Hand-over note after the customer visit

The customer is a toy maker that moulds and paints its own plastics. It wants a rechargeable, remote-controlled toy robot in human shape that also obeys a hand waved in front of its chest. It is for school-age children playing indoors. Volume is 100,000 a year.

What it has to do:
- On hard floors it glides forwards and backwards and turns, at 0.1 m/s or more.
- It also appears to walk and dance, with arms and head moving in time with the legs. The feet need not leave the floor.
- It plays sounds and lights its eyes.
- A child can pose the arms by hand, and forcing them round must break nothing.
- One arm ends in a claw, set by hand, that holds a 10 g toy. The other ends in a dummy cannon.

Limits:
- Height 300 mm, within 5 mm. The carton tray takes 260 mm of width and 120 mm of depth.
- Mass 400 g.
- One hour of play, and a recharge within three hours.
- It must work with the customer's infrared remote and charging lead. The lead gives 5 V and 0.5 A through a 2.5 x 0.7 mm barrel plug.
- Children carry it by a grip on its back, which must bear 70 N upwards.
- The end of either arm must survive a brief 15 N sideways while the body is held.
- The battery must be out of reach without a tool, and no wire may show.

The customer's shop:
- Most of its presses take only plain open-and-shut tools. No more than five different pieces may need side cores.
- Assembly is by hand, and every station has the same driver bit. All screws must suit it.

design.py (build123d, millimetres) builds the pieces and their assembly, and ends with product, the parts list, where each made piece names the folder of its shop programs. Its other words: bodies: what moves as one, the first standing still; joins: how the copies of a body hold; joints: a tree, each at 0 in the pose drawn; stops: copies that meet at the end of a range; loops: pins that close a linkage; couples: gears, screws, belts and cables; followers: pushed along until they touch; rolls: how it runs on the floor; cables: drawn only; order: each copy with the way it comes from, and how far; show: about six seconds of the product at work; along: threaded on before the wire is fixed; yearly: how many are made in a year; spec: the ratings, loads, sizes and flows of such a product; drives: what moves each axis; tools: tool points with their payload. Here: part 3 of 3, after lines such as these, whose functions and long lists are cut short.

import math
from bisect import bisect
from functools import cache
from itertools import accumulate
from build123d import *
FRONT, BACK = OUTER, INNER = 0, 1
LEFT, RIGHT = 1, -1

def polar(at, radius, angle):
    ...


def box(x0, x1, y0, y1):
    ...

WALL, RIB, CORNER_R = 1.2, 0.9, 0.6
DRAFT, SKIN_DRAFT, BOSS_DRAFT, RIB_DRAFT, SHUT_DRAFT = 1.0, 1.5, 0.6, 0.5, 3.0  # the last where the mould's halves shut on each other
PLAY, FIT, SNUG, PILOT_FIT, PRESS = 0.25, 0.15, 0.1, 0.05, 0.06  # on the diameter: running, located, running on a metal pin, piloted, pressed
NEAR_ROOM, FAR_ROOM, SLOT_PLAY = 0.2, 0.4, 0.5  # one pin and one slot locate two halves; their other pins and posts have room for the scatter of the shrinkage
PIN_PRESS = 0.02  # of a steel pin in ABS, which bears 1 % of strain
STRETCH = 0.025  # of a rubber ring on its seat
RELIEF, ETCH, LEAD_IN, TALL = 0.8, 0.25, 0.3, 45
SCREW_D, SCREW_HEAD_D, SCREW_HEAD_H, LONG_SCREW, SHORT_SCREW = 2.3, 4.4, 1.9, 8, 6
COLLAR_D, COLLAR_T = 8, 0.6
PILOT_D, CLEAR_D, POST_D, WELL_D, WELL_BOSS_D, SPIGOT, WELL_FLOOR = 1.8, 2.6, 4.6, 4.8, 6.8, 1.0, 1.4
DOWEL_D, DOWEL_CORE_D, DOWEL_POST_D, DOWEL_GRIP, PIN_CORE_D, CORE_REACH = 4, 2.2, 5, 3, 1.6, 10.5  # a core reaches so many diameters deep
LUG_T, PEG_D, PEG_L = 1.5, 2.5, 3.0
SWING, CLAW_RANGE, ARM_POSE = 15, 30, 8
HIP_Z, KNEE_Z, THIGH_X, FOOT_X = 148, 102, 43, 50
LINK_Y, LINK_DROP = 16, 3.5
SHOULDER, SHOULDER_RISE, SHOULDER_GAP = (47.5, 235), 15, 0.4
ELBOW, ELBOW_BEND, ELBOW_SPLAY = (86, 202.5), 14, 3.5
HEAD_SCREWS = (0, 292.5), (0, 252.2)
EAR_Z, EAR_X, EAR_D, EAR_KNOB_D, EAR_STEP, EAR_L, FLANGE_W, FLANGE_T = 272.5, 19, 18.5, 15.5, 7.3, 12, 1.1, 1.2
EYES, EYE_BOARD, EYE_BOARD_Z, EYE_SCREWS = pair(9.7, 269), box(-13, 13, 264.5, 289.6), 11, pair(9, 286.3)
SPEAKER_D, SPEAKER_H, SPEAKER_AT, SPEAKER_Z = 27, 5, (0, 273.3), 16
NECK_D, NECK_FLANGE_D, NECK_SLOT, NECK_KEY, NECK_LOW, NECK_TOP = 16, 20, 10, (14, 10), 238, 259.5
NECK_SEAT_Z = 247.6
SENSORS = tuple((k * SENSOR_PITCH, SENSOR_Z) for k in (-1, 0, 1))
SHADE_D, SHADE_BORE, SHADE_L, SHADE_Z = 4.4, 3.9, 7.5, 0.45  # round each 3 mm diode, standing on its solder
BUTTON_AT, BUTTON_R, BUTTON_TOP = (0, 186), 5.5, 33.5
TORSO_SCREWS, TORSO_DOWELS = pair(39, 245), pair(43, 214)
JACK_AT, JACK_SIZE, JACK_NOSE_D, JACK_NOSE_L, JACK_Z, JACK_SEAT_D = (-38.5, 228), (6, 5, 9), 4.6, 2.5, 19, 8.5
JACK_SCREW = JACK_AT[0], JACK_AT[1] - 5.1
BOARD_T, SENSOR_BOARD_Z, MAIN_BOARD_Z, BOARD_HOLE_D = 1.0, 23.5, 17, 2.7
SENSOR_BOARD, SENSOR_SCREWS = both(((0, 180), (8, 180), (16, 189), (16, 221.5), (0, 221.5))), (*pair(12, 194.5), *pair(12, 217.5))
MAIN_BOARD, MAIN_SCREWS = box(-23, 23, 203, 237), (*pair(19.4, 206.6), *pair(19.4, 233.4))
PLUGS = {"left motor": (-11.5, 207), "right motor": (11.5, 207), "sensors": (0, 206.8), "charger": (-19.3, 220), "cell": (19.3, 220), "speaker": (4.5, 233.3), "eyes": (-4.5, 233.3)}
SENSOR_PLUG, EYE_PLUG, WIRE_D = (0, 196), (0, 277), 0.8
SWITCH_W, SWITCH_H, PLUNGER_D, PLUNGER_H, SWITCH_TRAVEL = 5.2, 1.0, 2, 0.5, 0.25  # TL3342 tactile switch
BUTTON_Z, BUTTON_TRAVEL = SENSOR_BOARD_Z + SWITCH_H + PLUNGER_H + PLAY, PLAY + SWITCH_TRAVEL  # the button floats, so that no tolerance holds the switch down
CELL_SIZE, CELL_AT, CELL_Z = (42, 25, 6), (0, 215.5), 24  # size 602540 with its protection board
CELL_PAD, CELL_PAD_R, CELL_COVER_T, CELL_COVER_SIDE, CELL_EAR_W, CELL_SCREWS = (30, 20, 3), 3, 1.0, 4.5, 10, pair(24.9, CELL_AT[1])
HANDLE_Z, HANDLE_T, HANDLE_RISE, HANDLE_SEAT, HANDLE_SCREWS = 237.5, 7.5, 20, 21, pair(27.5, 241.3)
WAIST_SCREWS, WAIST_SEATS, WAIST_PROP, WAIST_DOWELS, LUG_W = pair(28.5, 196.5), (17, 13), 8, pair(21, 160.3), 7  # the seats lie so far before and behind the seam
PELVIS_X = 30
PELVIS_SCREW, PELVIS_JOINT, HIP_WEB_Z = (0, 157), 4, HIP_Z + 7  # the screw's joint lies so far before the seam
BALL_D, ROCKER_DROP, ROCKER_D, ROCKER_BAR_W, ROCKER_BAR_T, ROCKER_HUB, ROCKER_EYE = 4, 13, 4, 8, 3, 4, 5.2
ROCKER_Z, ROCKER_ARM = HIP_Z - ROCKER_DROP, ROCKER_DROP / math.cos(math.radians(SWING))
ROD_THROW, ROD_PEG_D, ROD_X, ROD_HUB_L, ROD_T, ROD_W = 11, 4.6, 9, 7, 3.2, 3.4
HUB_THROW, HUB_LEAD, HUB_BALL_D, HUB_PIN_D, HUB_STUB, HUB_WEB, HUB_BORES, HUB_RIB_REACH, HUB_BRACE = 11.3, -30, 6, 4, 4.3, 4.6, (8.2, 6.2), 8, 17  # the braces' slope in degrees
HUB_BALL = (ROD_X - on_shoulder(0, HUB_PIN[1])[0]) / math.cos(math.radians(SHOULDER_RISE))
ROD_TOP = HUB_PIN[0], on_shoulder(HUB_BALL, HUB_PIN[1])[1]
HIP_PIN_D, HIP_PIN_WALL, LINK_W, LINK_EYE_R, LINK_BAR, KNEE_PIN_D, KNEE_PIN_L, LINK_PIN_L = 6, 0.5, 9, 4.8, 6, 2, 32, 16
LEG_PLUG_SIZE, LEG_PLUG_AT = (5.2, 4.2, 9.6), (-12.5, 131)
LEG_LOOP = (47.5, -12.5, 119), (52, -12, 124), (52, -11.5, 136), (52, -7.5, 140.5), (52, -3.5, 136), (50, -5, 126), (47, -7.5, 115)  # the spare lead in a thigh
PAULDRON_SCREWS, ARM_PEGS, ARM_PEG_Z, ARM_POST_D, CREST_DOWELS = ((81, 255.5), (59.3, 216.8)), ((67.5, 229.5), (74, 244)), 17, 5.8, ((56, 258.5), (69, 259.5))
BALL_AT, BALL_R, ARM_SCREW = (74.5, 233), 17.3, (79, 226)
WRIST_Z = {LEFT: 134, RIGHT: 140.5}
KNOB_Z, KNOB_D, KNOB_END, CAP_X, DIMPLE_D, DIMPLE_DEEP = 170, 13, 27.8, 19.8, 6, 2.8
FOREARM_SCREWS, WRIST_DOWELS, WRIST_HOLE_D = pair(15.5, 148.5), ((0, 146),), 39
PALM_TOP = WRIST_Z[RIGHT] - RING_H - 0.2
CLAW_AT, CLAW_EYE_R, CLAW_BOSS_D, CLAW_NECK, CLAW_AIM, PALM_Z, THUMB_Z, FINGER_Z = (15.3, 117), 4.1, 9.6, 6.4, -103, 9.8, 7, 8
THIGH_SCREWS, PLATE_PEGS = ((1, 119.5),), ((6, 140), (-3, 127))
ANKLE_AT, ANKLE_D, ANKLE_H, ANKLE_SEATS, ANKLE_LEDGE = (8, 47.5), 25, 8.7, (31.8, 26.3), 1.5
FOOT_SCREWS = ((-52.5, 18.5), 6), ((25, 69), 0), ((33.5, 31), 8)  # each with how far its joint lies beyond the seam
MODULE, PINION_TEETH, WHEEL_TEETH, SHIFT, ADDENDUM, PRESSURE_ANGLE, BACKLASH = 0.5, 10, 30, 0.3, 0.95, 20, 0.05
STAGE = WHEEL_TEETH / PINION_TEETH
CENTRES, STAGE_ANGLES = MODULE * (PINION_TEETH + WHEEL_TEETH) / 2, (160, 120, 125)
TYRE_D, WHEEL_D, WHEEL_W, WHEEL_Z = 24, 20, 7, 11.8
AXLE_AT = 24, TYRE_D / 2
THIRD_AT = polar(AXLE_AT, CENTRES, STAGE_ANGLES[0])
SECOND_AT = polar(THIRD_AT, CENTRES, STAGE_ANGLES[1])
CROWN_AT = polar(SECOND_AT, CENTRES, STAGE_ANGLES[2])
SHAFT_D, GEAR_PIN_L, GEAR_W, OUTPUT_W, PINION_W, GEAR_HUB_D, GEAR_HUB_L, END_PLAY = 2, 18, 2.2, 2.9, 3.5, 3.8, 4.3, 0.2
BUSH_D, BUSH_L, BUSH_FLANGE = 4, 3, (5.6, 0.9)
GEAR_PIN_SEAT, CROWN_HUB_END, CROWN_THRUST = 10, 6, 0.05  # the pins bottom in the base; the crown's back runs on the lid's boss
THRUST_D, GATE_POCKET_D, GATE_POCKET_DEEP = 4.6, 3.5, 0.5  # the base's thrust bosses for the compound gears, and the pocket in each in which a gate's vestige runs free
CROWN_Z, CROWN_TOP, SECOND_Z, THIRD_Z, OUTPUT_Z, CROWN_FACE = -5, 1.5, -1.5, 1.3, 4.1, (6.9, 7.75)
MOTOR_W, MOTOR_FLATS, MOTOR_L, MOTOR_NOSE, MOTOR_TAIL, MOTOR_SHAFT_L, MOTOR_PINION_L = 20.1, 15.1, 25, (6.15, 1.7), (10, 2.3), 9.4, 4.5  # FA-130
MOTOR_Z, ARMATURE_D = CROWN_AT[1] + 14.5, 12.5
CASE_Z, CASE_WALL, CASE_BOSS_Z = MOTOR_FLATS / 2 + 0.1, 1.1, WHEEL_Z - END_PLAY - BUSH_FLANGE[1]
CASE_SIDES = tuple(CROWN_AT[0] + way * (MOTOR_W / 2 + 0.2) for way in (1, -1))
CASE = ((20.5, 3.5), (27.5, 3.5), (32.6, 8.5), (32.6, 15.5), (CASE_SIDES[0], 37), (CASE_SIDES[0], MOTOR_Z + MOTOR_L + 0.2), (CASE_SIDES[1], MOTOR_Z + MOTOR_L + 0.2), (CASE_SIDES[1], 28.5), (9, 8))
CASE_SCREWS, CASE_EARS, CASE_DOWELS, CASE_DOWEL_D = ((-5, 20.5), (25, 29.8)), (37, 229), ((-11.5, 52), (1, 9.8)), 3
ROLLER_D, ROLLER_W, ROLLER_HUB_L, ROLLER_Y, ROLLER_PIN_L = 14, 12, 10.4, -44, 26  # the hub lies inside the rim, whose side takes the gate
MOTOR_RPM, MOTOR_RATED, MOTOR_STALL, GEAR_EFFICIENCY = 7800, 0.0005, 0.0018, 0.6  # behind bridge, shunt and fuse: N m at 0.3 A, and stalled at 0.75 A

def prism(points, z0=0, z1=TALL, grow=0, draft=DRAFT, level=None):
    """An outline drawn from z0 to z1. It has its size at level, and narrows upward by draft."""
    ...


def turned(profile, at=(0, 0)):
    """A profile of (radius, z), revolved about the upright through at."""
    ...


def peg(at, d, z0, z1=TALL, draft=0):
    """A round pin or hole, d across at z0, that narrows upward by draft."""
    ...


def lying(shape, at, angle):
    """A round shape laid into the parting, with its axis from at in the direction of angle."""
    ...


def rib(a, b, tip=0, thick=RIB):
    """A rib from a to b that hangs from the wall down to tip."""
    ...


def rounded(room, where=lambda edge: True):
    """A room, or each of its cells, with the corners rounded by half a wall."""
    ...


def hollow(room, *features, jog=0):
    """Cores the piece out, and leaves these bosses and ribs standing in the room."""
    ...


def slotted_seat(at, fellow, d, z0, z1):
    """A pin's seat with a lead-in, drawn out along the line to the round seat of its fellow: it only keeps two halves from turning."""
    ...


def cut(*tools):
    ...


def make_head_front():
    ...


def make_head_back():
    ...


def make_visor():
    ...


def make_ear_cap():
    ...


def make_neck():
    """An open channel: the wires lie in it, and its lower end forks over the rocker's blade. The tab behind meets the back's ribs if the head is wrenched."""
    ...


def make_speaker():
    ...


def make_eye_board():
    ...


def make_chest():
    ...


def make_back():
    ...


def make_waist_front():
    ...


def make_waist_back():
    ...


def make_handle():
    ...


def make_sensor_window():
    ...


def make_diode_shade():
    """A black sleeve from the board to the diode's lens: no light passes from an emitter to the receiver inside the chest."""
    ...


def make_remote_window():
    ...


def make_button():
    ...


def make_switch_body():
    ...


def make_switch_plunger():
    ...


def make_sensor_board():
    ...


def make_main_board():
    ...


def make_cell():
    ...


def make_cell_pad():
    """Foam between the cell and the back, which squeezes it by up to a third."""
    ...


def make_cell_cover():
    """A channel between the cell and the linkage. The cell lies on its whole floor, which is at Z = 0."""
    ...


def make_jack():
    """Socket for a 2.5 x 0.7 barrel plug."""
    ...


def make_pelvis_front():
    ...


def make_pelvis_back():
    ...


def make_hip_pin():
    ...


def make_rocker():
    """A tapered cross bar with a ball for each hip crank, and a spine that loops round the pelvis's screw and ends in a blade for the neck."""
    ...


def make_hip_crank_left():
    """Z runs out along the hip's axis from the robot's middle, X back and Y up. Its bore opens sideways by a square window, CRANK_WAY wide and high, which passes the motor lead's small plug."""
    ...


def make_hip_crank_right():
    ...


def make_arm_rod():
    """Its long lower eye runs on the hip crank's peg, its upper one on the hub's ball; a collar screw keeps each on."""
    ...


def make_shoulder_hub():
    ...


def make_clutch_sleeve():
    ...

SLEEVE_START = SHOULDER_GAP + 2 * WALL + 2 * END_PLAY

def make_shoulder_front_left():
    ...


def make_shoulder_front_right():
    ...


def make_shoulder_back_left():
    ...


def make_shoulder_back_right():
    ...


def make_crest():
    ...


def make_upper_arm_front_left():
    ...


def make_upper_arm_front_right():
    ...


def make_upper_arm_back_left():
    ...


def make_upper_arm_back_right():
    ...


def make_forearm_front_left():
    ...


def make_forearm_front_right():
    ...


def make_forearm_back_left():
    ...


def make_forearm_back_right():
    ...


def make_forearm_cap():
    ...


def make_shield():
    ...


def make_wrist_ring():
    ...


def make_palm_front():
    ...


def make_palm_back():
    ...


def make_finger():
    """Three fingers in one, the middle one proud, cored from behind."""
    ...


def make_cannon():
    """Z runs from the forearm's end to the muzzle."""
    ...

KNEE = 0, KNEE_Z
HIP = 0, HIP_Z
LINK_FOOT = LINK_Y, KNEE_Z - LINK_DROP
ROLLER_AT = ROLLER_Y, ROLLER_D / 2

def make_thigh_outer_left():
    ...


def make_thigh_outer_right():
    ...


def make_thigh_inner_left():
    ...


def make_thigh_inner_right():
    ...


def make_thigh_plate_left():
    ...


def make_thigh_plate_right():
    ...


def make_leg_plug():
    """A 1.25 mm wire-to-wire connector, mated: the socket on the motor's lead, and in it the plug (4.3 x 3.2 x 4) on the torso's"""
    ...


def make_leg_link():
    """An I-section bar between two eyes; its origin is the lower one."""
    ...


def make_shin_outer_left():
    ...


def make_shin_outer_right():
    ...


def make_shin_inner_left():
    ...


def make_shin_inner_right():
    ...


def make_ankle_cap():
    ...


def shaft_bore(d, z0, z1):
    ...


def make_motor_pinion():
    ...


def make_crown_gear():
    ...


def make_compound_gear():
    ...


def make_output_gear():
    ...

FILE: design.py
def gearbox_half(way):
    """The half on the +Z or the -Z side of the gears, turned so that its own Z points outward. The pins are pressed into the base, whose screw posts pilot the lid: the one by the axle in a round seat, the other in a slot."""
    base = way > 0
    crown = CROWN_HUB_END + END_PLAY - CROWN_THRUST if base else CROWN_THRUST - CROWN_Z
    thrust_faces = [(CROWN_AT, crown), *((at, (z + GEAR_W + PINION_W if base else GEAR_HUB_L - z) + END_PLAY) for at, z in ((SECOND_AT, SECOND_Z), (THIRD_AT, THIRD_Z)))]
    hole, floor = (SHAFT_D - PIN_PRESS, GEAR_PIN_SEAT) if base else (SHAFT_D + NEAR_ROOM, GEAR_PIN_L - GEAR_PIN_SEAT + END_PLAY)
    wall, x, top, seat, spigot = CASE_Z + CASE_WALL, CROWN_AT[0], MOTOR_Z + MOTOR_L, (BUSH_D - PRESS) / 2, POST_D + PILOT_FIT
    pockets = thrust_faces[1:] * base
    inside = [peg(at, THRUST_D if (at, face) in pockets else GEAR_HUB_D + 0.2, face, draft=-BOSS_DRAFT) for at, face in thrust_faces]
    inside.append(rib((CASE_SIDES[1] - 0.5, MOTOR_Z - WALL / 2 - FIT), (CASE_SIDES[0] + 0.5, MOTOR_Z - WALL / 2 - FIT), thick=WALL))
    with BuildPart() as case:
        add(prism(CASE, 0, wall, CASE_WALL))
        add([peg(AXLE_AT, BUSH_D + 2 * WALL, wall - 0.5, CASE_BOSS_Z, DRAFT), *(peg(at, SHAFT_D + 2 * WALL, wall - 0.5, floor + RIB, DRAFT) for at, _ in thrust_faces)])
        with BuildSketch() as ears:
            for at, angle in zip(CASE_SCREWS, CASE_EARS):
                with Locations(polar(at, 2.5, angle)):
                    SlotCenterToCenter(5, POST_D + 0.5 if base else WELL_BOSS_D, rotation=angle)
        extrude(ears.sketch, wall - 1.5 if base else SPIGOT + WELL_FLOOR, taper=DRAFT)
        add([prism(box(y - 3.2, y + 6.5, z - 3.2, z + 3.8), 0, LUG_T) + peg((y, z), CASE_DOWEL_D, 1, LUG_T + DOWEL_GRIP, 2 * DRAFT) for y, z in CASE_DOWELS])
        hollow(rounded(prism(CASE, -0.4, CASE_Z, level=0), lambda edge: edge.center().Y < top - 1), *inside)  # the motor's end wants a sharp corner
        if base:
            add([turned(((0, -SPIGOT), (POST_D / 2 - LEAD_IN, -SPIGOT), (POST_D / 2, LEAD_IN - SPIGOT), (POST_D / 2, 0), (0, 0)), at) for at in CASE_SCREWS])
            cut(*(peg(at, PILOT_D, -SPIGOT, wall, BOSS_DRAFT) for at in CASE_SCREWS))
        else:
            cut(slotted_seat(*CASE_SCREWS, spigot, 0, SPIGOT), peg(CASE_SCREWS[1], spigot, -1, SPIGOT), *(peg(at, CLEAR_D, 0, wall) for at in CASE_SCREWS))
        cut(*(shaft_bore(hole, face + GATE_POCKET_DEEP * ((at, face) in pockets), floor - 1).moved(Pos(*at)) for at, face in thrust_faces),
            *(peg(at, GATE_POCKET_D, face, face + GATE_POCKET_DEEP, DRAFT) for at, face in pockets))
        cut(turned(((0, CASE_Z - 1), (seat - 0.04, CASE_Z - 1), (seat, CASE_BOSS_Z - LEAD_IN), (seat + LEAD_IN, CASE_BOSS_Z), (0, CASE_BOSS_Z)), AXLE_AT))
        cut(prism(box(x - 8, x + 8, MOTOR_Z + 1.5, top - 1.5), CASE_Z - 1, draft=-DRAFT))
        cut(lying(peg((0, 0), MOTOR_NOSE[0] + PILOT_FIT, -2, 0.5), (x, MOTOR_Z), 90), lying(peg((0, 0), MOTOR_TAIL[0] + PILOT_FIT, -0.5, 3), (x, top), 90))
        if not base:
            mirror(about=Plane.YZ, mode=Mode.REPLACE)
    return case.part


def make_gearbox_base():
    return gearbox_half(1)


def make_gearbox_lid():
    return gearbox_half(-1)


def make_axle_bush():
    """It is pressed into the gearbox up to its flange, on which the wheel runs."""
    r, (flange_d, flange_t) = BUSH_D / 2, BUSH_FLANGE
    with BuildPart() as bush:
        add(turned(((0, -BUSH_L), (r - LEAD_IN, -BUSH_L), (r - 0.03, LEAD_IN - BUSH_L), (r, 0), (flange_d / 2, 0), (flange_d / 2, flange_t), (0, flange_t))))
        cut(shaft_bore(SHAFT_D + SNUG, -BUSH_L, flange_t))
    return bush.part


def make_motor_can():
    with BuildPart() as motor:
        with BuildSketch():
            Circle(MOTOR_W / 2)
            Rectangle(MOTOR_W, MOTOR_FLATS, mode=Mode.INTERSECT)
        extrude(amount=-MOTOR_L)
        add([peg((0, 0), MOTOR_NOSE[0], 0, MOTOR_NOSE[1]), peg((0, 0), MOTOR_TAIL[0], -MOTOR_L - MOTOR_TAIL[1], -MOTOR_L)])
        cut(peg((0, 0), SHAFT_D + 0.06, -MOTOR_L, MOTOR_NOSE[1]), peg((0, 0), ARMATURE_D + 0.6, -MOTOR_L + 3, -2))
    return motor.part


def steel_pin(d, z0, z1):
    with BuildPart() as pin:
        with Locations((0, 0, z0)):
            Cylinder(d / 2, z1 - z0, align=(Align.CENTER, Align.CENTER, Align.MIN))
        chamfer(pin.edges().filter_by(GeomType.CIRCLE), d / 10)
    return pin.part


def make_motor_rotor():
    with BuildPart() as rotor:
        add([steel_pin(SHAFT_D, -MOTOR_L + 0.1, MOTOR_SHAFT_L), peg((0, 0), ARMATURE_D, -15, -5), peg((0, 0), 5, -21, -15)])
    return rotor.part


def make_axle():
    return steel_pin(SHAFT_D, -WHEEL_Z - WHEEL_W, WHEEL_Z + WHEEL_W)


def make_wheel():
    r, hub = WHEEL_D / 2, 2.3
    with BuildPart() as wheel:
        add(turned(((0, 0), (r + 1, 0), (r + 0.9, 1), (r + 0.03, 1), (r - 0.06, WHEEL_W - 0.5), (r - 0.4, WHEEL_W), (r - 1.2, WHEEL_W), (r - 1.3, WALL), (hub + 0.1, WALL), (hub, WHEEL_W), (0, WHEEL_W))))
        cut(shaft_bore(SHAFT_D - PRESS / 2, 0, WHEEL_W))
        with PolarLocations(r / 2 + 0.6, 5):
            Hole(2.2)
    return wheel.part


def make_tyre():
    with BuildPart() as tyre:
        with BuildSketch():
            Circle(TYRE_D / 2)
            Circle(WHEEL_D * (1 - STRETCH) / 2, mode=Mode.SUBTRACT)
        extrude(amount=WHEEL_W - 1)
        chamfer(tyre.edges().filter_by(GeomType.CIRCLE).group_by(SortBy.RADIUS)[-1], 0.5)
    return tyre.part


def make_roller():
    r, half, end = ROLLER_D / 2, ROLLER_W / 2, ROLLER_HUB_L / 2
    with BuildPart() as roller:
        add(turned(((0, 0), (r, 0), (r - 0.15, half - 1), (r - 0.5, half - 0.5), (r - 1.3, half - 0.5), (r - 1.4, 0.7), (2.25, 0.7), (2.15, end), (0, end))))
        fillet(roller.edges().filter_by(GeomType.CIRCLE).group_by(Axis.Z)[1], CORNER_R)
        mirror(about=Plane.XY)
        cut(peg((0, 0), SHAFT_D + SNUG, end, -end, BOSS_DRAFT))
    return roller.part


def make_screw(length, collar=False):
    """A thread-forming screw with a cross recess in its pan head or collar head."""
    r, head, low = SCREW_D / 2, SCREW_HEAD_D / 2, COLLAR_T * collar
    with BuildPart() as screw:
        add(turned(((0, -length), (0.25, -length), (r, -length + 0.8 * SCREW_D), (r, 0), (head, 0), (head, 1.1), (head - 0.75, SCREW_HEAD_H), (0, SCREW_HEAD_H))))
        if collar:
            add(peg((0, 0), COLLAR_D, 0, low))
        with BuildSketch(Plane.XY.offset(SCREW_HEAD_H)):
            Rectangle(2.4, 0.5)
            Rectangle(0.5, 2.4)
        extrude(amount=-1, mode=Mode.SUBTRACT)
    return screw.part


# ---------------------------------------------------------------- Places

TO_FRONT, TO_LEFT = Plane.XZ.location, Plane.YZ.location
TO_BACK, TO_RIGHT = Rot(0, 0, 180) * TO_FRONT, Rot(0, 0, 180) * TO_LEFT
FLIP = Rot(180, 0, 0)
HANDS = {LEFT: "left", RIGHT: "right"}
SCREW_SEAT = SPIGOT + WELL_FLOOR


def shoulder_axis(hand):
    """The seam's point on a shoulder's axis, and that axis, pointing to the robot's left."""
    return Vector(hand * SHOULDER[0], 0, SHOULDER[1]), Vector(math.cos(math.radians(SHOULDER_RISE)), 0, hand * math.sin(math.radians(SHOULDER_RISE)))


def posed(hand):
    at, axis = shoulder_axis(hand)
    return Pos(at) * Location((0, 0, 0), axis, -ARM_POSE) * Pos(-at)


def forearm_place(hand):
    """From a forearm's own frame, standing upright on the robot's middle, into its place."""
    x, z = ELBOW
    return posed(hand) * Pos(hand * x, 0, z) * Rot(-ELBOW_BEND, 0, 0) * Rot(0, -hand * ELBOW_SPLAY, 0) * Pos(0, 0, -z)


def hub_place(hand):
    at, axis = shoulder_axis(hand)
    return Plane(at, x_dir=axis * hand, z_dir=(axis * hand).cross(Vector(0, 1, 0))).location * Rot(hand * HUB_LEAD, 0, 0)


def rod_place(hand):
    return Plane((hand * ROD_X, -ROD_THROW, HIP_Z), x_dir=(0, ROD_TOP[0] + ROD_THROW, ROD_TOP[1] - HIP_Z), z_dir=(-hand, 0, 0)).location


def facing(x, way, at, z=0):
    """On the seam at x, z out from it toward the robot's left or right, over the side view's point at."""
    return Pos(x + way * z, *at) * (TO_LEFT if way == LEFT else TO_RIGHT)


def in_foot(hand, at=(0, 0), z=0, turn=0):
    return Pos(hand * FOOT_X, 0, 0) * TO_LEFT * Pos(*at, z) * Rot(0, 0, turn)


def meshed(pinion_turn, direction):
    """How far a wheel is turned so that it meshes with a pinion that lies in that direction from it."""
    teeth_off = (direction + 180 - pinion_turn) * PINION_TEETH / 360
    return direction - (0.5 - teeth_off) * 360 / WHEEL_TEETH


CROWN_TURN = 90 + 180 / WHEEL_TEETH
SECOND_TURN = meshed(CROWN_TURN, STAGE_ANGLES[2])
THIRD_TURN = meshed(SECOND_TURN, STAGE_ANGLES[1])
OUTPUT_TURN = meshed(THIRD_TURN, STAGE_ANGLES[0])

if __name__ == "__main__":
    long_screw, short_screw, collar_screw = make_screw(LONG_SCREW), make_screw(SHORT_SCREW), make_screw(SHORT_SCREW, collar=True)

    ear_cap, sensor_window, diode_shade, crest, arm_rod, shoulder_hub, clutch_sleeve = make_ear_cap(), make_sensor_window(), make_diode_shade(), make_crest(), make_arm_rod(), make_shoulder_hub(), make_clutch_sleeve()
    leg_link, ankle_cap, gearbox_base, gearbox_lid, motor_can, motor_rotor = make_leg_link(), make_ankle_cap(), make_gearbox_base(), make_gearbox_lid(), make_motor_can(), make_motor_rotor()
    motor_pinion, crown_gear, compound_gear, output_gear = make_motor_pinion(), make_crown_gear(), make_compound_gear(), make_output_gear()
    axle, axle_bush, wheel, tyre, roller, leg_plug = make_axle(), make_axle_bush(), make_wheel(), make_tyre(), make_roller(), make_leg_plug()
    gear_pin, roller_pin, knee_pin, link_pin = (steel_pin(d, 0, length) for d, length in ((SHAFT_D, GEAR_PIN_L), (SHAFT_D, ROLLER_PIN_L), (KNEE_PIN_D, KNEE_PIN_L), (KNEE_PIN_D, LINK_PIN_L)))
    motors = [in_foot(hand, (CROWN_AT[0], MOTOR_Z)) * Rot(90, 0, 0) for hand in HANDS]
    left_arm, right_arm, left_forearm, right_forearm = posed(LEFT), posed(RIGHT), forearm_place(LEFT), forearm_place(RIGHT)
    assembly = Compound(children=[
        TO_FRONT * make_chest(),  # Chest-1
        TO_BACK * make_back(),  # Back-1
        TO_FRONT * make_waist_front(),  # Waist front-1
        TO_BACK * make_waist_back(),  # Waist back-1
        TO_FRONT * make_pelvis_front(),  # Pelvis front-1
        TO_BACK * make_pelvis_back(),  # Pelvis back-1
        Location() * make_handle(),  # Handle-1
        *[TO_FRONT * Pos(*at, SENSOR_BOARD_Z) * sensor_window for at in SENSORS],  # Sensor window
        *[TO_FRONT * Pos(*at, SENSOR_BOARD_Z + SHADE_Z) * diode_shade for at in SENSORS],  # Diode shade
        TO_FRONT * Pos(0, 0, SENSOR_BOARD_Z) * make_remote_window(),  # Remote window-1
        TO_FRONT * Pos(0, 0, BUTTON_Z) * make_button(),  # Button-1
        TO_FRONT * Pos(*BUTTON_AT, SENSOR_BOARD_Z) * make_switch_body(),  # Switch body-1
        TO_FRONT * Pos(*BUTTON_AT, SENSOR_BOARD_Z) * make_switch_plunger(),  # Switch plunger-1
        TO_FRONT * Pos(0, 0, SENSOR_BOARD_Z - BOARD_T) * make_sensor_board(),  # Sensor board-1
        TO_BACK * Pos(0, 0, -MAIN_BOARD_Z) * make_main_board(),  # Main board-1
        TO_BACK * Pos(*CELL_AT, CELL_Z) * make_cell(),  # Cell-1
        TO_BACK * Pos(*CELL_AT, CELL_Z) * make_cell_pad(),  # Cell pad-1
        TO_FRONT * Pos(*CELL_AT, CELL_SIZE[2] - CELL_Z) * make_cell_cover(),  # Cell cover-1
        *[TO_FRONT * Pos(*at, CELL_SIZE[2] - CELL_Z + CELL_COVER_T) * short_screw for at in CELL_SCREWS],  # Cell screw
        TO_BACK * Pos(*JACK_AT, JACK_Z) * make_jack(),  # Charging socket-1
        TO_BACK * Pos(*JACK_SCREW, JACK_Z - JACK_SIZE[2]) * FLIP * collar_screw,  # Socket screw-1
        *[TO_BACK * Pos(*at, SCREW_SEAT - joint) * long_screw for at, joint in (*((at, 0) for at in TORSO_SCREWS), (PELVIS_SCREW, PELVIS_JOINT))],  # Torso screw
        *[place * Pos(*at, seat - WELL_FLOOR) * FLIP * long_screw for place, seat in zip((TO_FRONT, TO_BACK), WAIST_SEATS) for at in WAIST_SCREWS],  # Waist screw
        *[TO_BACK * Pos(*at, HANDLE_SEAT - 2) * FLIP * long_screw for at in HANDLE_SCREWS],  # Handle screw
        *[TO_FRONT * Pos(*at, z - BOARD_T) * FLIP * short_screw for screws, z in ((SENSOR_SCREWS, SENSOR_BOARD_Z), (MAIN_SCREWS, MAIN_BOARD_Z), (EYE_SCREWS, EYE_BOARD_Z)) for at in screws],  # Board screw
        TO_FRONT * make_head_front(),  # Head front-1
        TO_BACK * make_head_back(),  # Head back-1
        TO_FRONT * make_visor(),  # Visor-1
        TO_FRONT * make_neck(),  # Neck-1
        *[facing(0, hand, (0, EAR_Z), EAR_X) * ear_cap for hand in HANDS],  # Ear cap
        TO_FRONT * Pos(0, 0, EYE_BOARD_Z - BOARD_T) * make_eye_board(),  # Eye board-1
        TO_BACK * Pos(*SPEAKER_AT, SPEAKER_Z) * make_speaker(),  # Speaker-1
        *[TO_BACK * Pos(*at, SCREW_SEAT) * long_screw for at in HEAD_SCREWS],  # Head screw
        TO_FRONT * make_rocker(),  # Rocker-1
        facing(0, LEFT, HIP) * make_hip_crank_left(),  # Hip crank left-1
        facing(0, RIGHT, HIP) * make_hip_crank_right(),  # Hip crank right-1
        facing(0, LEFT, (LINK_Y, HIP_Z - LINK_DROP)) * make_hip_pin(),  # Hip pin-1
        *[rod_place(hand) * arm_rod for hand in HANDS],  # Arm rod
        *[facing(0, hand, (-ROD_THROW, HIP_Z), ROD_X + ROD_T / 2 - ROD_HUB_L - END_PLAY) * FLIP * collar_screw for hand in HANDS],  # Rod screw
        *[hub_place(hand) * shoulder_hub for hand in HANDS],  # Shoulder hub
        *[hub_place(hand) * Pos(HUB_BALL - HUB_STUB, HUB_THROW) * Rot(0, -90, 0) * collar_screw for hand in HANDS],  # Hub screw
        *[hub_place(hand) * Pos(SLEEVE_START, 0, 0) * Rot(0, 90, 0) * clutch_sleeve for hand in HANDS],  # Clutch sleeve
        left_arm * TO_FRONT * make_shoulder_front_left(),  # Shoulder front left-1
        left_arm * TO_BACK * make_shoulder_back_left(),  # Shoulder back left-1
        right_arm * TO_FRONT * make_shoulder_front_right(),  # Shoulder front right-1
        right_arm * TO_BACK * make_shoulder_back_right(),  # Shoulder back right-1
        *[place * crest for place in (left_arm * TO_FRONT, right_arm * TO_BACK)],  # Crest
        left_arm * TO_FRONT * make_upper_arm_front_left(),  # Upper arm front left-1
        left_arm * TO_BACK * make_upper_arm_back_left(),  # Upper arm back left-1
        right_arm * TO_FRONT * make_upper_arm_front_right(),  # Upper arm front right-1
        right_arm * TO_BACK * make_upper_arm_back_right(),  # Upper arm back right-1
        left_forearm * TO_FRONT * make_forearm_front_left(),  # Forearm front left-1
        left_forearm * TO_BACK * make_forearm_back_left(),  # Forearm back left-1
        right_forearm * TO_FRONT * make_forearm_front_right(),  # Forearm front right-1
        right_forearm * TO_BACK * make_forearm_back_right(),  # Forearm back right-1
        left_forearm * facing(0, RIGHT, (0, KNOB_Z), CAP_X) * make_forearm_cap(),  # Forearm cap-1
        left_forearm * TO_FRONT * make_shield(),  # Shield-1
        left_forearm * TO_FRONT * Pos(0, WRIST_Z[LEFT]) * Rot(90, 0, 0) * make_cannon(),  # Cannon-1
        right_forearm * Pos(0, 0, PALM_TOP + 0.1) * make_wrist_ring(),  # Wrist ring-1
        right_forearm * TO_FRONT * make_palm_front(),  # Palm front-1
        right_forearm * TO_BACK * make_palm_back(),  # Palm back-1
        right_forearm * TO_FRONT * make_finger(),  # Finger-1
        right_forearm * TO_BACK * Pos(*CLAW_AT, FINGER_Z + WELL_FLOOR) * long_screw,  # Claw screw-1
        *[posed(hand) * TO_BACK * Pos(-hand * x, z, SCREW_SEAT) * long_screw for hand in HANDS for x, z in (ARM_SCREW, *PAULDRON_SCREWS)],  # Arm screw
        *[forearm_place(hand) * TO_BACK * Pos(*at, SCREW_SEAT) * long_screw for hand in HANDS for at in FOREARM_SCREWS],  # Forearm screw
        facing(THIGH_X, LEFT, (0, 0)) * make_thigh_outer_left(),  # Thigh outer left-1
        facing(THIGH_X, RIGHT, (0, 0)) * make_thigh_inner_left(),  # Thigh inner left-1
        facing(THIGH_X, LEFT, (0, 0)) * make_thigh_plate_left(),  # Thigh plate left-1
        facing(-THIGH_X, RIGHT, (0, 0)) * make_thigh_outer_right(),  # Thigh outer right-1
        facing(-THIGH_X, LEFT, (0, 0)) * make_thigh_inner_right(),  # Thigh inner right-1
        facing(-THIGH_X, RIGHT, (0, 0)) * make_thigh_plate_right(),  # Thigh plate right-1
        *[facing(hand * THIGH_X, hand, at, SCREW_SEAT) * long_screw for hand in HANDS for at in (*THIGH_SCREWS, HIP)],  # Thigh screw
        *[facing(hand * THIGH_X, LEFT, LINK_FOOT) * leg_link for hand in HANDS],  # Leg link
        *[Pos(hand * THIGH_X, *LEG_PLUG_AT) * leg_plug for hand in HANDS],  # Leg plug
        *[facing(hand * THIGH_X, LEFT, KNEE, -KNEE_PIN_L / 2) * knee_pin for hand in HANDS],  # Knee pin
        *[facing(hand * THIGH_X, LEFT, LINK_FOOT, -LINK_PIN_L / 2) * link_pin for hand in HANDS],  # Link pin
        facing(FOOT_X, LEFT, (0, 0)) * make_shin_outer_left(),  # Shin outer left-1
        facing(FOOT_X, RIGHT, (0, 0)) * make_shin_inner_left(),  # Shin inner left-1
        facing(-FOOT_X, RIGHT, (0, 0)) * make_shin_outer_right(),  # Shin outer right-1
        facing(-FOOT_X, LEFT, (0, 0)) * make_shin_inner_right(),  # Shin inner right-1
        *[facing(hand * FOOT_X, hand, ANKLE_AT, ANKLE_SEATS[OUTER]) * ankle_cap for hand in HANDS],  # Outer ankle cap
        *[facing(hand * FOOT_X, -hand, ANKLE_AT, ANKLE_SEATS[INNER]) * ankle_cap for hand in HANDS],  # Inner ankle cap
        *[facing(hand * FOOT_X, -hand, at, SCREW_SEAT - meet) * long_screw for hand in HANDS for at, meet in FOOT_SCREWS],  # Foot screw
        *[in_foot(hand) * gearbox_base for hand in HANDS],  # Gearbox base
        *[facing(hand * FOOT_X, RIGHT, (0, 0)) * gearbox_lid for hand in HANDS],  # Gearbox lid
        *[facing(hand * FOOT_X, RIGHT, at, SCREW_SEAT) * long_screw for hand in HANDS for at in CASE_SCREWS],  # Gearbox screw
        *[place * motor_can for place in motors],  # Motor can
        *[place * motor_rotor for place in motors],  # Motor rotor
        *[place * Pos(0, 0, MOTOR_SHAFT_L - MOTOR_PINION_L) * Rot(0, 0, -90) * motor_pinion for place in motors],  # Motor pinion
        *[in_foot(hand, CROWN_AT, 0, CROWN_TURN) * crown_gear for hand in HANDS],  # Crown gear
        *[in_foot(hand, *place) * compound_gear for hand in HANDS for place in ((SECOND_AT, SECOND_Z, SECOND_TURN), (THIRD_AT, THIRD_Z, THIRD_TURN))],  # Compound gear
        *[in_foot(hand, AXLE_AT, 0, OUTPUT_TURN) * output_gear for hand in HANDS],  # Output gear
        *[in_foot(hand, at, GEAR_PIN_SEAT - GEAR_PIN_L) * gear_pin for hand in HANDS for at in (CROWN_AT, SECOND_AT, THIRD_AT)],  # Gear pin
        *[in_foot(hand, AXLE_AT) * axle for hand in HANDS],  # Axle
        *[facing(hand * FOOT_X, way, AXLE_AT, CASE_BOSS_Z) * axle_bush for hand in HANDS for way in HANDS],  # Axle bush
        *[facing(hand * FOOT_X, way, AXLE_AT, WHEEL_Z) * wheel for hand in HANDS for way in HANDS],  # Wheel
        *[facing(hand * FOOT_X, way, AXLE_AT, WHEEL_Z + 1) * tyre for hand in HANDS for way in HANDS],  # Tyre
        *[in_foot(hand, ROLLER_AT) * roller for hand in HANDS],  # Roller
        *[in_foot(hand, ROLLER_AT, -ROLLER_PIN_L / 2) * roller_pin for hand in HANDS],  # Roller pin
    ])


# ---------------------------------------------------------------- Product

WHITE, GREY, PINK, DARK = "#f1f0f3 plastic", "#3c3c3f plastic", "#e565c4 paint", "#111113 plastic"
ACETAL, NYLON = "acetal (POM)", "PA6"


def made(material, finish, *names, folder=None):
    return {name: {"folder": folder or name.lower().replace(" ", "_"), "material": material, "finish": finish} for name in names}


def sided(*names):
    return [f"{name} {word}" for name in names for word in HANDS.values()]


def copies(name, *numbers):
    return [f"{name}-{k}" for k in numbers]


def own(hand, name, each=1):
    """The copies of a piece that belong to one side, the left side's coming first."""
    return copies(name, *range(1 + each * (hand == RIGHT), 1 + each + each * (hand == RIGHT)))


def world(place, x, y, z=0):
    return list((place * Pos(x, y, z)).position)


def heading(place, way):
    return (place * Pos(*way)).position - place.position


def put(names, way=None, travel=60):
    names = [names] if isinstance(names, str) else list(names)
    return {"put": names, **({"from": list(way), "travel": travel} if way else {})}


def group(name, *steps):
    return {"group": name, "steps": list(steps)}


def hinge(name, on, moves, at, axis=(1, 0, 0), **more):
    return {"name": name, "type": "hinge", "on": on, "moves": moves, "at": list(at), "axis": list(axis), **more}


FROM_FRONT, FROM_BACK, FROM_LEFT, FROM_RIGHT, UPRIGHT = (0, -1, 0), (0, 1, 0), (1, 0, 0), (-1, 0, 0), (0, 0, 1)
bodies = {"torso": ["Chest-1"], "rocker": ["Rocker-1"], "button": ["Button-1"], "switch": ["Switch plunger-1"], "finger": ["Finger-1"],
          "head": ["Head front-1", "Head back-1", "Visor-1", "Neck-1", "Eye board-1", "Speaker-1", *copies("Ear cap", 1, 2), *copies("Head screw", 1, 2), *copies("Board screw", 9, 10)]}
# The gait has no hold of its own: the wheel drives move and hold it through the floor
joints = [hinge("gait", "torso", "rocker", (0, 0, ROCKER_Z), UPRIGHT, range=[-SWING, SWING], holds_by="load"),
          hinge("neck", "torso", "head", (0, 0, NECK_SEAT_Z - WALL / 2), UPRIGHT, range=[-SWING, SWING]),
          {"name": "button", "type": "slide", "on": "torso", "moves": "button", "at": [0, -BUTTON_TOP + 3, BUTTON_AT[1]], "axis": [0, 1, 0], "range": [0, BUTTON_TRAVEL], "holds_by": "hand"},
          {"name": "switch", "type": "slide", "on": "torso", "moves": "switch", "at": [0, -SENSOR_BOARD_Z - SWITCH_H, BUTTON_AT[1]], "axis": [0, 1, 0], "range": [0, SWITCH_TRAVEL]}]
loops = [{"between": ["head", "rocker"], "type": "slot", "at": [NECK_SLOT / 2 - 1, -3, NECK_LOW + 1], "axis": list(UPRIGHT), "along": [0, 1, 0]}]
joins = [["Visor-1", "Head front-1", "glue"], ["Speaker-1", "Head back-1", "glue"], ["Cell pad-1", "Cell-1", "glue"], ["Switch body-1", "Sensor board-1", "solder"],
         ["Shield-1", "Forearm front left-1", "glue"]]
couples, drives, limbs_aside, arms_on, legs_on = [], [], [], [], []

for hand, word in HANDS.items():
    one = lambda name: own(hand, name)[0]
    part = lambda name: f"{name} {word}-1"
    out, inward, seam, foot = (hand, 0, 0), (-hand, 0, 0), hand * THIGH_X, hand * FOOT_X
    (second, third), bushes, wheels, tyres = (own(hand, name, 2) for name in ("Compound gear", "Axle bush", "Wheel", "Tyre"))
    arm_screws, forearm_screws, thigh_screws = own(hand, "Arm screw", 3), own(hand, "Forearm screw", 2), own(hand, "Thigh screw", 2)
    tool = ["Cannon-1", "Forearm cap-1", "Shield-1"] if hand == LEFT else ["Wrist ring-1", "Palm front-1", "Palm back-1", "Claw screw-1"]
    bodies |= {
        f"{word} thigh": [part("Thigh outer"), part("Thigh inner"), part("Thigh plate"), part("Hip crank"), one("Rod screw"), one("Leg plug"), *thigh_screws],
        f"{word} link": [one("Leg link")],
        f"{word} foot": [part("Shin outer"), part("Shin inner"), *map(one, ("Outer ankle cap", "Inner ankle cap", "Knee pin", "Link pin", "Roller pin", "Gearbox base", "Gearbox lid", "Motor can")),
                         *own(hand, "Foot screw", 3), *own(hand, "Gearbox screw", 2), *own(hand, "Gear pin", 3), *bushes],
        f"{word} wheels": [one("Axle"), one("Output gear"), *wheels, *tyres],
        f"{word} third gear": [third], f"{word} second gear": [second], f"{word} crown gear": [one("Crown gear")], f"{word} motor": [one("Motor rotor"), one("Motor pinion")],
        f"{word} roller": [one("Roller")], f"{word} rod": [one("Arm rod")], f"{word} hub": [one("Shoulder hub"), one("Hub screw"), one("Clutch sleeve")],
        f"{word} arm": [*(part(f"{limb} {face}") for limb in ("Shoulder", "Upper arm", "Forearm") for face in ("front", "back")), one("Crest"), *tool, *arm_screws, *forearm_screws]}
    at, axis = shoulder_axis(hand)
    joints += [
        hinge(f"{word} hip", "torso", f"{word} thigh", (hand * (PELVIS_X - 1), *HIP), range=[-SWING, SWING]),
        hinge(f"{word} knee", f"{word} thigh", f"{word} foot", (seam, *KNEE), range=[-SWING, SWING]),
        hinge(f"{word} link", "torso", f"{word} link", (seam, LINK_Y, HIP_Z - LINK_DROP)),
        hinge(f"{word} rod", f"{word} thigh", f"{word} rod", (hand * ROD_X, -ROD_THROW, HIP_Z)),
        hinge(f"{word} shoulder", "torso", f"{word} hub", at - axis * hand, axis, range=[-SWING, SWING]),
        hinge(f"{word} arm clutch", f"{word} hub", f"{word} arm", at + axis * hand * (SLEEVE_START + 2), -axis, holds_by=[one("Clutch sleeve"), part("Shoulder front")]),
        hinge(f"{word} roller", f"{word} foot", f"{word} roller", (foot, *ROLLER_AT)),
        hinge(f"{word} motor", f"{word} foot", f"{word} motor", (foot, CROWN_AT[0], MOTOR_Z), UPRIGHT),
        *(hinge(f"{word} {name}", f"{word} foot", f"{word} {name}", (foot + z, *centre)) for name, centre, z in (("wheels", AXLE_AT, 0), ("third gear", THIRD_AT, THIRD_Z), ("second gear", SECOND_AT, SECOND_Z), ("crown gear", CROWN_AT, CROWN_Z / 2)))]
    loops += [
        {"between": [f"{word} link", f"{word} foot"], "at": [seam, *LINK_FOOT], "axis": [1, 0, 0]},
        {"between": [f"{word} thigh", "rocker"], "type": "slot", "at": [hand * ROCKER_ARM, 0, ROCKER_Z], "axis": [1, 0, 0], "along": [hand * ROCKER_DROP, 0, ROCKER_ARM]},
        {"between": [f"{word} rod", f"{word} hub"], "type": "slot", "at": [hand * ROD_X, *ROD_TOP], "axis": list(heading(rod_place(hand), (0, 1, 0))), "along": [1, 0, 0]}]
    couples += [{"follows": f"{word} {follower}", "drive": f"{word} {driver}", "ratio": ratio, "between": between} for follower, driver, ratio, between in (
        ("third gear", "wheels", -STAGE, [third, one("Output gear")]), ("second gear", "third gear", -STAGE, [second, third]),
        ("crown gear", "second gear", -STAGE, [one("Crown gear"), second]), ("motor", "crown gear", STAGE, [one("Motor pinion"), one("Crown gear")]))]
    drives.append({"joint": f"{word} wheels", "by": [one("Motor can"), one("Motor rotor")], "rated": round(MOTOR_RATED * STAGE ** 4 * GEAR_EFFICIENCY, 3), "peak": round(MOTOR_STALL * STAGE ** 4 * GEAR_EFFICIENCY, 2), "speed": round(MOTOR_RPM * 6 / STAGE ** 4)})
    joins += [[one("Motor pinion"), one("Motor rotor"), "press"], [one("Output gear"), one("Axle"), "press"], *([w, one("Axle"), "press"] for w in wheels), *([t, w, "press"] for t, w in zip(tyres, wheels)),
              [one("Clutch sleeve"), one("Shoulder hub"), "press"], [part("Thigh plate"), part("Thigh outer"), "glue"], [one("Outer ankle cap"), part("Shin outer"), "glue"], [one("Inner ankle cap"), part("Shin inner"), "glue"]]
    joins += [*([pin, one("Gearbox base"), "press"] for pin in own(hand, "Gear pin", 3)), *([bush, one(half), "press"] for bush, half in zip(bushes, ("Gearbox base", "Gearbox lid"))),
              *([one(pin), part("Shin outer"), "press"] for pin in ("Knee pin", "Link pin", "Roller pin"))]
    behind, rear, up = heading(posed(hand), FROM_BACK), heading(forearm_place(hand), FROM_BACK), heading(forearm_place(hand), UPRIGHT)
    hand_steps = [put("Shield-1", -rear), put(tool[:2], rear)] if hand == LEFT else [
        group("claw", put("Palm front-1"), put("Finger-1", rear), put("Palm back-1", rear), put("Claw screw-1", rear), put("Wrist ring-1", up)), put("@claw", rear)]
    limbs_aside += [
        group(f"{word} leg",
              put(part("Shin outer")), put(map(one, ("Knee pin", "Link pin", "Roller pin")), inward), put(one("Roller"), inward),
              group(f"{word} gearbox",
                    put(one("Gearbox base")), put(bushes[0], FROM_LEFT), put(own(hand, "Gear pin", 3), FROM_RIGHT),
                    group(f"{word} axle", put(one("Axle")), put(one("Output gear"), FROM_RIGHT)), put(f"@{word} axle", FROM_RIGHT), put(third, FROM_RIGHT), put(second, FROM_RIGHT),
                    group(f"{word} motor", put([one("Motor can"), one("Motor rotor")]), put(one("Motor pinion"), (0, 0, -1))), put(f"@{word} motor", FROM_RIGHT),
                    put(one("Crown gear"), FROM_RIGHT), group(f"{word} lid", put(one("Gearbox lid")), put(bushes[1], FROM_RIGHT)), put(f"@{word} lid", FROM_RIGHT), put(own(hand, "Gearbox screw", 2), FROM_RIGHT),
                    *(put(name, way) for names, way in zip(zip(wheels, tyres), (FROM_LEFT, FROM_RIGHT)) for name in names)),
              put(f"@{word} gearbox", inward),
              group(f"{word} thigh", put(part("Thigh inner")), put([one("Leg link"), one("Leg plug")], out), put(part("Thigh outer"), out), put(part("Thigh plate"), out), put(thigh_screws[0], out)), put(f"@{word} thigh", inward),
              put(part("Shin inner"), inward), put(own(hand, "Foot screw", 3), inward), put(one("Outer ankle cap"), out), put(one("Inner ankle cap"), inward)),
        group(f"{word} arm",
              put(part("Shoulder front")), put(one("Crest"), behind),
              group(f"{word} forearm", put(part("Forearm front")), *hand_steps,
                    group(f"{word} upper arm", put(part("Upper arm front")), put(part("Upper arm back"), behind), put(arm_screws[0], behind)), put(f"@{word} upper arm", rear),
                    put(part("Forearm back"), rear), put(forearm_screws, rear)),
              put(f"@{word} forearm", behind))]
    arms_on += [put(one("Clutch sleeve"), axis * hand), put(f"@{word} arm", -behind), put(part("Shoulder back"), behind), put(arm_screws[1:], behind)]
    legs_on += [put(f"@{word} leg", out, 30), put(thigh_screws[1], out, 25)]

claw_place = forearm_place(RIGHT) * TO_BACK
# The claw's screw draws the palm's cheeks onto the finger.
joints.append(hinge("claw", "right arm", "finger", world(claw_place, *CLAW_AT), heading(claw_place, UPRIGHT), range=[0, CLAW_RANGE], holds_by=["Finger-1", "Palm back-1"]))

order = [
    *limbs_aside,
    group("head", put("Head front-1"), put("Visor-1", FROM_BACK), put("Eye board-1", FROM_BACK), put(copies("Board screw", 9, 10), FROM_BACK), put("Neck-1", FROM_BACK),
          group("nape", put("Head back-1"), put("Speaker-1", FROM_FRONT), put(copies("Ear cap", 1, 2), FROM_FRONT)), put("@nape", FROM_BACK), put(copies("Head screw", 1, 2), FROM_BACK)),
    group("linkage", put("Rocker-1"), *(step for hand, word in HANDS.items() for step in (
        group(f"{word} crank", put(f"Hip crank {word}-1"), put(own(hand, "Arm rod"), (-hand, 0, 0)), put(own(hand, "Rod screw"), (-hand, 0, 0)),
              put(own(hand, "Shoulder hub"), (hand, 0, 0)), put(own(hand, "Hub screw"), shoulder_axis(hand)[1] * -hand)),
        put(f"@{word} crank", (hand, 0, 0))))),
    group("back", put("Back-1"), put("Handle-1", FROM_BACK), put(copies("Handle screw", 1, 2), FROM_FRONT), put("Charging socket-1", FROM_FRONT), put("Socket screw-1", FROM_FRONT),
          group("cell", put("Cell cover-1"), put("Cell-1", FROM_BACK), put("Cell pad-1", FROM_BACK)), put("@cell", FROM_FRONT), put(copies("Cell screw", 1, 2), FROM_FRONT), put("Waist back-1", FROM_FRONT), put(copies("Waist screw", 3, 4), FROM_FRONT)),
    group("sensors", put("Sensor board-1"), put(["Switch body-1", "Switch plunger-1"], FROM_FRONT), put(copies("Diode shade", 1, 2, 3), FROM_FRONT)),
    put("Chest-1"), put([*copies("Sensor window", 1, 2, 3), "Remote window-1", "Button-1"], FROM_BACK), put("@sensors", FROM_BACK), put(copies("Board screw", 1, 2, 3, 4), FROM_BACK),
    put("Main board-1", FROM_BACK), put(copies("Board screw", 5, 6, 7, 8), FROM_BACK), put("Waist front-1", FROM_BACK), put(copies("Waist screw", 1, 2), FROM_BACK), put("Pelvis front-1", FROM_FRONT),
    put("@linkage", FROM_BACK), put("@head", FROM_BACK, 80), put("@back", FROM_BACK, 80), put(copies("Torso screw", 1, 2), FROM_BACK), put("Pelvis back-1", FROM_BACK), put("Torso screw-3", FROM_BACK),
    put("Hip pin-1", FROM_LEFT, 100), *legs_on, *arms_on]


def route(d, finish, points):
    """A cable through (body, x, y, z) points."""
    spots = [Vector(p[1:]) for p in points]
    ways = [((b - here).normalized() if b != here else Vector()) + ((here - a).normalized() if a != here else Vector()) for a, here, b in zip(spots[:1] + spots, spots, spots[1:] + spots[-1:])]
    return {"d": d, "finish": finish, "through": [[p[0], list(at), list(way.normalized())] for p, at, way in zip(points, spots, ways)]}


def twin(points, apart, tags, pins):
    """A red and a black lead, side by side; they part at the plug's pins and at the far end's tags."""
    offsets = [pins, *[apart] * (len(points) - 3), tags, tags]
    return [route(WIRE_D, f"{colour} plastic", [(p[0], *(Vector(p[1:]) + Vector(off) * way)) for p, off in zip(points, offsets)]) for colour, way in (("red", 1), ("black", -1))]


def plug(name):
    """Where a lead leaves its plug on the main board."""
    x, z = PLUGS[name]
    return ("torso", -x, BOARD_T - MAIN_BOARD_Z, z), ("torso", -x, BOARD_T - MAIN_BOARD_Z + 4, z)

def leg_plug_end(hand, way):
    """Where a lead leaves the upper or the lower end of the plug in a thigh."""
    y, z = LEG_PLUG_AT
    return [(f"{HANDS[hand]} thigh", hand * THIGH_X, y, z + way * (LEG_PLUG_SIZE[2] / 2 + off)) for off in (0, 3)]


def neck_way(way):
    return ("torso", way * 2, -6.5, NECK_LOW + 1.5), ("head", way * 2.6, -3.5, NECK_LOW + 7), ("head", way * 3.7, -2.5, HEAD_SCREWS[1][1]), ("head", way * 3.7, -2.5, NECK_TOP + 1)


# Rails: the cell gives 3.7 V, 0.6 A on average and 3 A at most, through its protection circuit; the socket takes 5 V, 0.3 A for the charger.
# Only the charger hangs on the cell for good. The button closes a 4 A transistor in the cell's line, and the controller holds it closed until the button is pressed again,
# the toy lies idle or its watchdog fires. That rail feeds bridge, amplifier and eyes, and a 3.3 V, 0.25 A regulator for controller, sound memory and sensors.
# Each motor (0.3 A) hangs on one half of a dual 1.5 A bridge chip, which limits it to 0.9 A, behind a 0.35 A resettable fuse, by a 28 AWG pair through waist, hip crank, thigh and knee.
# That pair parts at a plug. The torso's half hangs out of the crank's window; the leg's half has a loop of 50 mm, and hangs out of the hip's hole until it is mated and pushed back.
# On the main board each kind of lead has a plug of its own series, so that none fits another's place: cell PH, socket EH, motors ZH, speaker PicoBlade, eyes SH.
# The pairs to cell and socket have a loop, to be plugged in while the back is open.
# The speaker (0.35 A at most) and the eyes (35 mA) hang on the main board by pairs through the neck; red is pin 1 at both ends.
# A flat seven-way ribbon, pin 1 on the robot's left at both ends, feeds the sensor board (0.08 A) and brings back gesture, remote and button; the button also stops the bridge through a diode.
cables = [
    *(lead for hand, word in HANDS.items() for lead in twin((
        *plug(f"{word} motor"), ("torso", hand * 13, -8, 200), ("torso", hand * 13, 2, 182), ("torso", hand * 12, 6, 165), ("torso", hand * 8.5, 5, 154), ("torso", hand * 8.8, 1.8, HIP_Z + 0.5),
        *((f"{word} thigh", hand * x, y, z) for x, y, z in ((16, 0, HIP_Z), (28, -1.5, HIP_Z), (35, -4.2, HIP_Z), (39, -4.8, HIP_Z), (42.5, -9, HIP_Z + 2), (46, -13, HIP_Z - 2))), *leg_plug_end(hand, 1)[::-1]), (0.4, hand * 0.3, hand * 0.3), (0.6, 0, 0), (0.75, 0, 0))),
    *(lead for hand, word in HANDS.items() for lead in twin((
        *leg_plug_end(hand, -1), *((f"{word} thigh", hand * x, y, z) for x, y, z in LEG_LOOP), (f"{word} thigh", hand * THIGH_X, -7, 106), (f"{word} thigh", hand * THIGH_X, -5.5, 94),
        (f"{word} foot", hand * 45, -2, 85), (f"{word} foot", hand * FOOT_X, CROWN_AT[0], 79), (f"{word} foot", hand * FOOT_X, CROWN_AT[0], MOTOR_Z + MOTOR_L + MOTOR_TAIL[1])), (0.5, 0, 0), (3, 0, 0), (0.6, 0, 0))),
    *twin((*plug("eyes"), *neck_way(1), ("head", 2, -2, EYE_PLUG[1] - 5), ("head", 0, BOARD_T - EYE_BOARD_Z + 3, EYE_PLUG[1]), ("head", 0, BOARD_T - EYE_BOARD_Z, EYE_PLUG[1])), (0.3, 0.35, -0.1), (0.5, 0, 0), (0.5, 0, 0)),
    *twin((*plug("speaker"), *neck_way(-1), ("head", -3.5, 3, 268), ("head", 0, SPEAKER_Z - SPEAKER_H - 3, 271), ("head", 0, SPEAKER_Z - SPEAKER_H, 271)), (0.3, -0.35, 0.1), (3.5, 0, 0), (0.625, 0, 0)),
    *twin((*plug("cell"), ("torso", -19.5, -8, 212), ("torso", -19.5, -6, 191), ("torso", -19.5, 5, 190), ("torso", -21, 9.5, 202.5), ("torso", -25, 14.5, 206.5), ("torso", -24.5, CELL_Z - 3.5, 206.5), ("torso", -CELL_SIZE[0] / 2, CELL_Z - 3, 206.5)), (0, 0, -1), (0, 0, -1.5), (0, 0, -1)),
    *twin((*plug("charger"), ("torso", 20.5, -8, 212), ("torso", 20.5, -6, 194), ("torso", 20.5, 5, 194), ("torso", 22, 6, 211), ("torso", 32, 4, 217), ("torso", -JACK_AT[0], 6.3, 226), ("torso", -JACK_AT[0], JACK_Z - JACK_SIZE[2], JACK_AT[1] + 0.5)), (0.3, 0, -0.8), (2, 0, 0), (0, 0, -1.25)),
    *(route(WIRE_D, "grey plastic", [("torso", x, *p[2:]) for p in (*plug("sensors"), ("torso", 0, -8, 201.5), ("torso", 0, -13, SENSOR_PLUG[1]), ("torso", 0, BOARD_T - SENSOR_BOARD_Z, SENSOR_PLUG[1]))]) for x in range(-3, 4))]

product = {
    "name": "Gesture-sensing toy robot",
    "yearly": 100000,
    "pieces": {
        **made("ABS", WHITE, "Chest", "Back", "Pelvis front", "Pelvis back", "Head front", "Head back", *sided("Shoulder front", "Shoulder back", "Forearm front", "Forearm back", "Thigh outer", "Thigh inner", "Shin outer", "Shin inner")),
        **made("ABS", GREY, "Handle", "Button", "Ear cap", "Forearm cap", "Cannon", "Palm front", "Palm back", "Finger", *sided("Upper arm front", "Upper arm back", "Thigh plate")),
        **made("ABS", PINK, "Waist front", "Waist back", "Crest", "Shield", "Wrist ring"),
        **made("ABS", PINK, "Outer ankle cap", folder="ankle_cap"),
        **made("ABS", WHITE, "Inner ankle cap", folder="plain_ankle_cap"),
        **made("ABS", "#d9d5c5 plastic", "Gearbox base", "Gearbox lid", "Wheel", "Cell cover"),
        **made("foam", "black rubber", "Cell pad"),  # self-adhesive
        **made("PC", "#2b1030 plastic", "Visor"),  # smoked
        **made("PC", DARK, "Sensor window", "Remote window"),  # passes infrared
        **made(ACETAL, "#ecebe4 plastic", "Neck", "Rocker", "Arm rod", "Shoulder hub", "Roller", "Axle bush", "Motor pinion", "Compound gear", *sided("Hip crank")),
        **made(NYLON, "#e4dcc0 plastic", "Crown gear", "Output gear"),
        **made(ACETAL, DARK, "Leg link"),
        **made("TPE", "black rubber", "Tyre"),
        **made("silicone", "black rubber", "Clutch sleeve"),
        **made("cold-heading steel C10C", "nickel", "Axle"),
        **made("aluminium 6061-T6", "#f1f0f3 paint", "Hip pin"),
        **made("FR4", "green", "Main board", "Sensor board", "Eye board"),
        **{f"{name} screw": {"bought": f"TAPPING {SCREW_D}x{LONG_SCREW}"} for name in ("Torso", "Waist", "Handle", "Head", "Claw", "Arm", "Forearm", "Thigh", "Foot", "Gearbox")},
        **{f"{name} screw": {"bought": f"TAPPING {SCREW_D}x{SHORT_SCREW}"} for name in ("Board", "Cell")},
        **{f"{name} screw": {"bought": f"collar-head tapping screw PWA {SCREW_D} x {SHORT_SCREW}, collar {COLLAR_D}", "material": "steel", "finish": "zinc steel", "grams": 0.5,
                             "threads": [{"male": True, "d": SCREW_D, "pitch": -1.0, "from": [0, 0, 0], "to": [0, 0, -SHORT_SCREW]}]} for name in ("Rod", "Hub", "Socket")},
        "Diode shade": {"bought": "black heat-shrink sleeve, 4 mm, cut to 7.5", "material": "PVC", "finish": DARK, "grams": 0.03},
        **{name: {"bought": f"ISO2338 {d}x{length}"} for name, d, length in (("Gear pin", SHAFT_D, GEAR_PIN_L), ("Roller pin", SHAFT_D, ROLLER_PIN_L), ("Knee pin", KNEE_PIN_D, KNEE_PIN_L), ("Link pin", KNEE_PIN_D, LINK_PIN_L))},
        **{name: {"bought": "130-size DC motor 3.7 V 0.3 A 9000 rpm, with a knurled shaft and 100 nF across its tags", "material": "steel", "finish": "zinc steel", "grams": grams} for name, grams in (("Motor can", 9), ("Motor rotor", 5))},
        **{name: {"bought": "tactile switch TL3342, 5.2 x 5.2 x 1.5, 12 V 50 mA, with its return spring", "material": "PA6", "finish": DARK, "grams": grams} for name, grams in (("Switch body", 0.05), ("Switch plunger", 0.01))},
        "Cell": {"bought": "lithium polymer cell 602540, 3.7 V 600 mAh, with PTC fuse, and a protection circuit that reads its own thermistor", "material": "aluminium", "finish": "aluminium", "grams": 12},
        "Charging socket": {"bought": "DC socket 2.5 x 0.7, 5 V 0.5 A", "material": "PA6", "finish": DARK, "grams": 0.5},
        "Leg plug": {"bought": "keyed 2-way wire-to-wire plug and socket, 1.25 pitch, 1 A", "material": "PA6", "finish": "#ecebe4 plastic", "grams": 0.15},
        "Speaker": {"bought": "speaker 27 mm 8 ohm 0.5 W", "material": "steel", "finish": "blackened steel", "grams": 4},
    },
    "bodies": bodies,
    "joins": joins,
    "joints": joints,
    "stops": [*({"joint": "gait", "at": at, "between": ["Thigh inner left-1", "Hip pin-1"]} for at in (-SWING, SWING)),
              *({"joint": "claw", "at": at, "between": ["Finger-1", "Palm front-1"]} for at in (0, CLAW_RANGE)),
              {"joint": "button", "at": 0, "between": ["Button-1", "Chest-1"]}, {"joint": "switch", "at": SWITCH_TRAVEL, "between": ["Switch plunger-1", "Switch body-1"]}],
    "followers": [{"joint": "switch", "between": ["Switch plunger-1", "Button-1"], "toward": -1}],
    "loops": loops,
    "couples": couples,
    "drives": drives,
    "rolls": {"along": list(FROM_FRONT), "wheels": [wheel for hand, word in HANDS.items() for wheel in ([f"{word} wheels", *own(hand, "Tyre", 2)], [f"{word} roller", *own(hand, "Roller")])]},
    "tools": [{"on": "Palm front-1", "at": world(claw_place, -5, 104), "payload_kg": 0.01}],
    "cables": cables,
    "order": order,
    "show": [{"move": {"button": BUTTON_TRAVEL}, "seconds": 0.3}, {"move": {"button": 0}, "light": True, "seconds": 0.3},
             {"move": {"gait": SWING, "roll": 25}, "seconds": 0.6}, {"move": {"gait": -SWING, "roll": 75}, "seconds": 0.9}, {"move": {"gait": SWING, "roll": 125}, "seconds": 0.9},
             {"move": {"gait": 0, "roll": 150}, "seconds": 0.6}, {"move": {"left arm clutch": 70, "right arm clutch": 70, "claw": CLAW_RANGE}, "seconds": 1.2},
             {"move": {"left arm clutch": 0, "right arm clutch": 0, "claw": 0, "roll": 0}, "seconds": 1.4}],
    "spec": {"grams": 400, "volts": 3.7, "run_hours": 1, "size": [None, None, 300],
             # A pull on the handle, and a brief wrench sideways at the end of each arm while the torso is held. Standing free, it topples at 2 N
             "loads": [{"on": "Handle-1", "newtons": 70, "way": list(UPRIGHT)}, {"on": "Palm front-1", "newtons": 15, "way": list(FROM_RIGHT)}, {"on": "Cannon-1", "newtons": 15, "way": list(FROM_LEFT)}]},
}
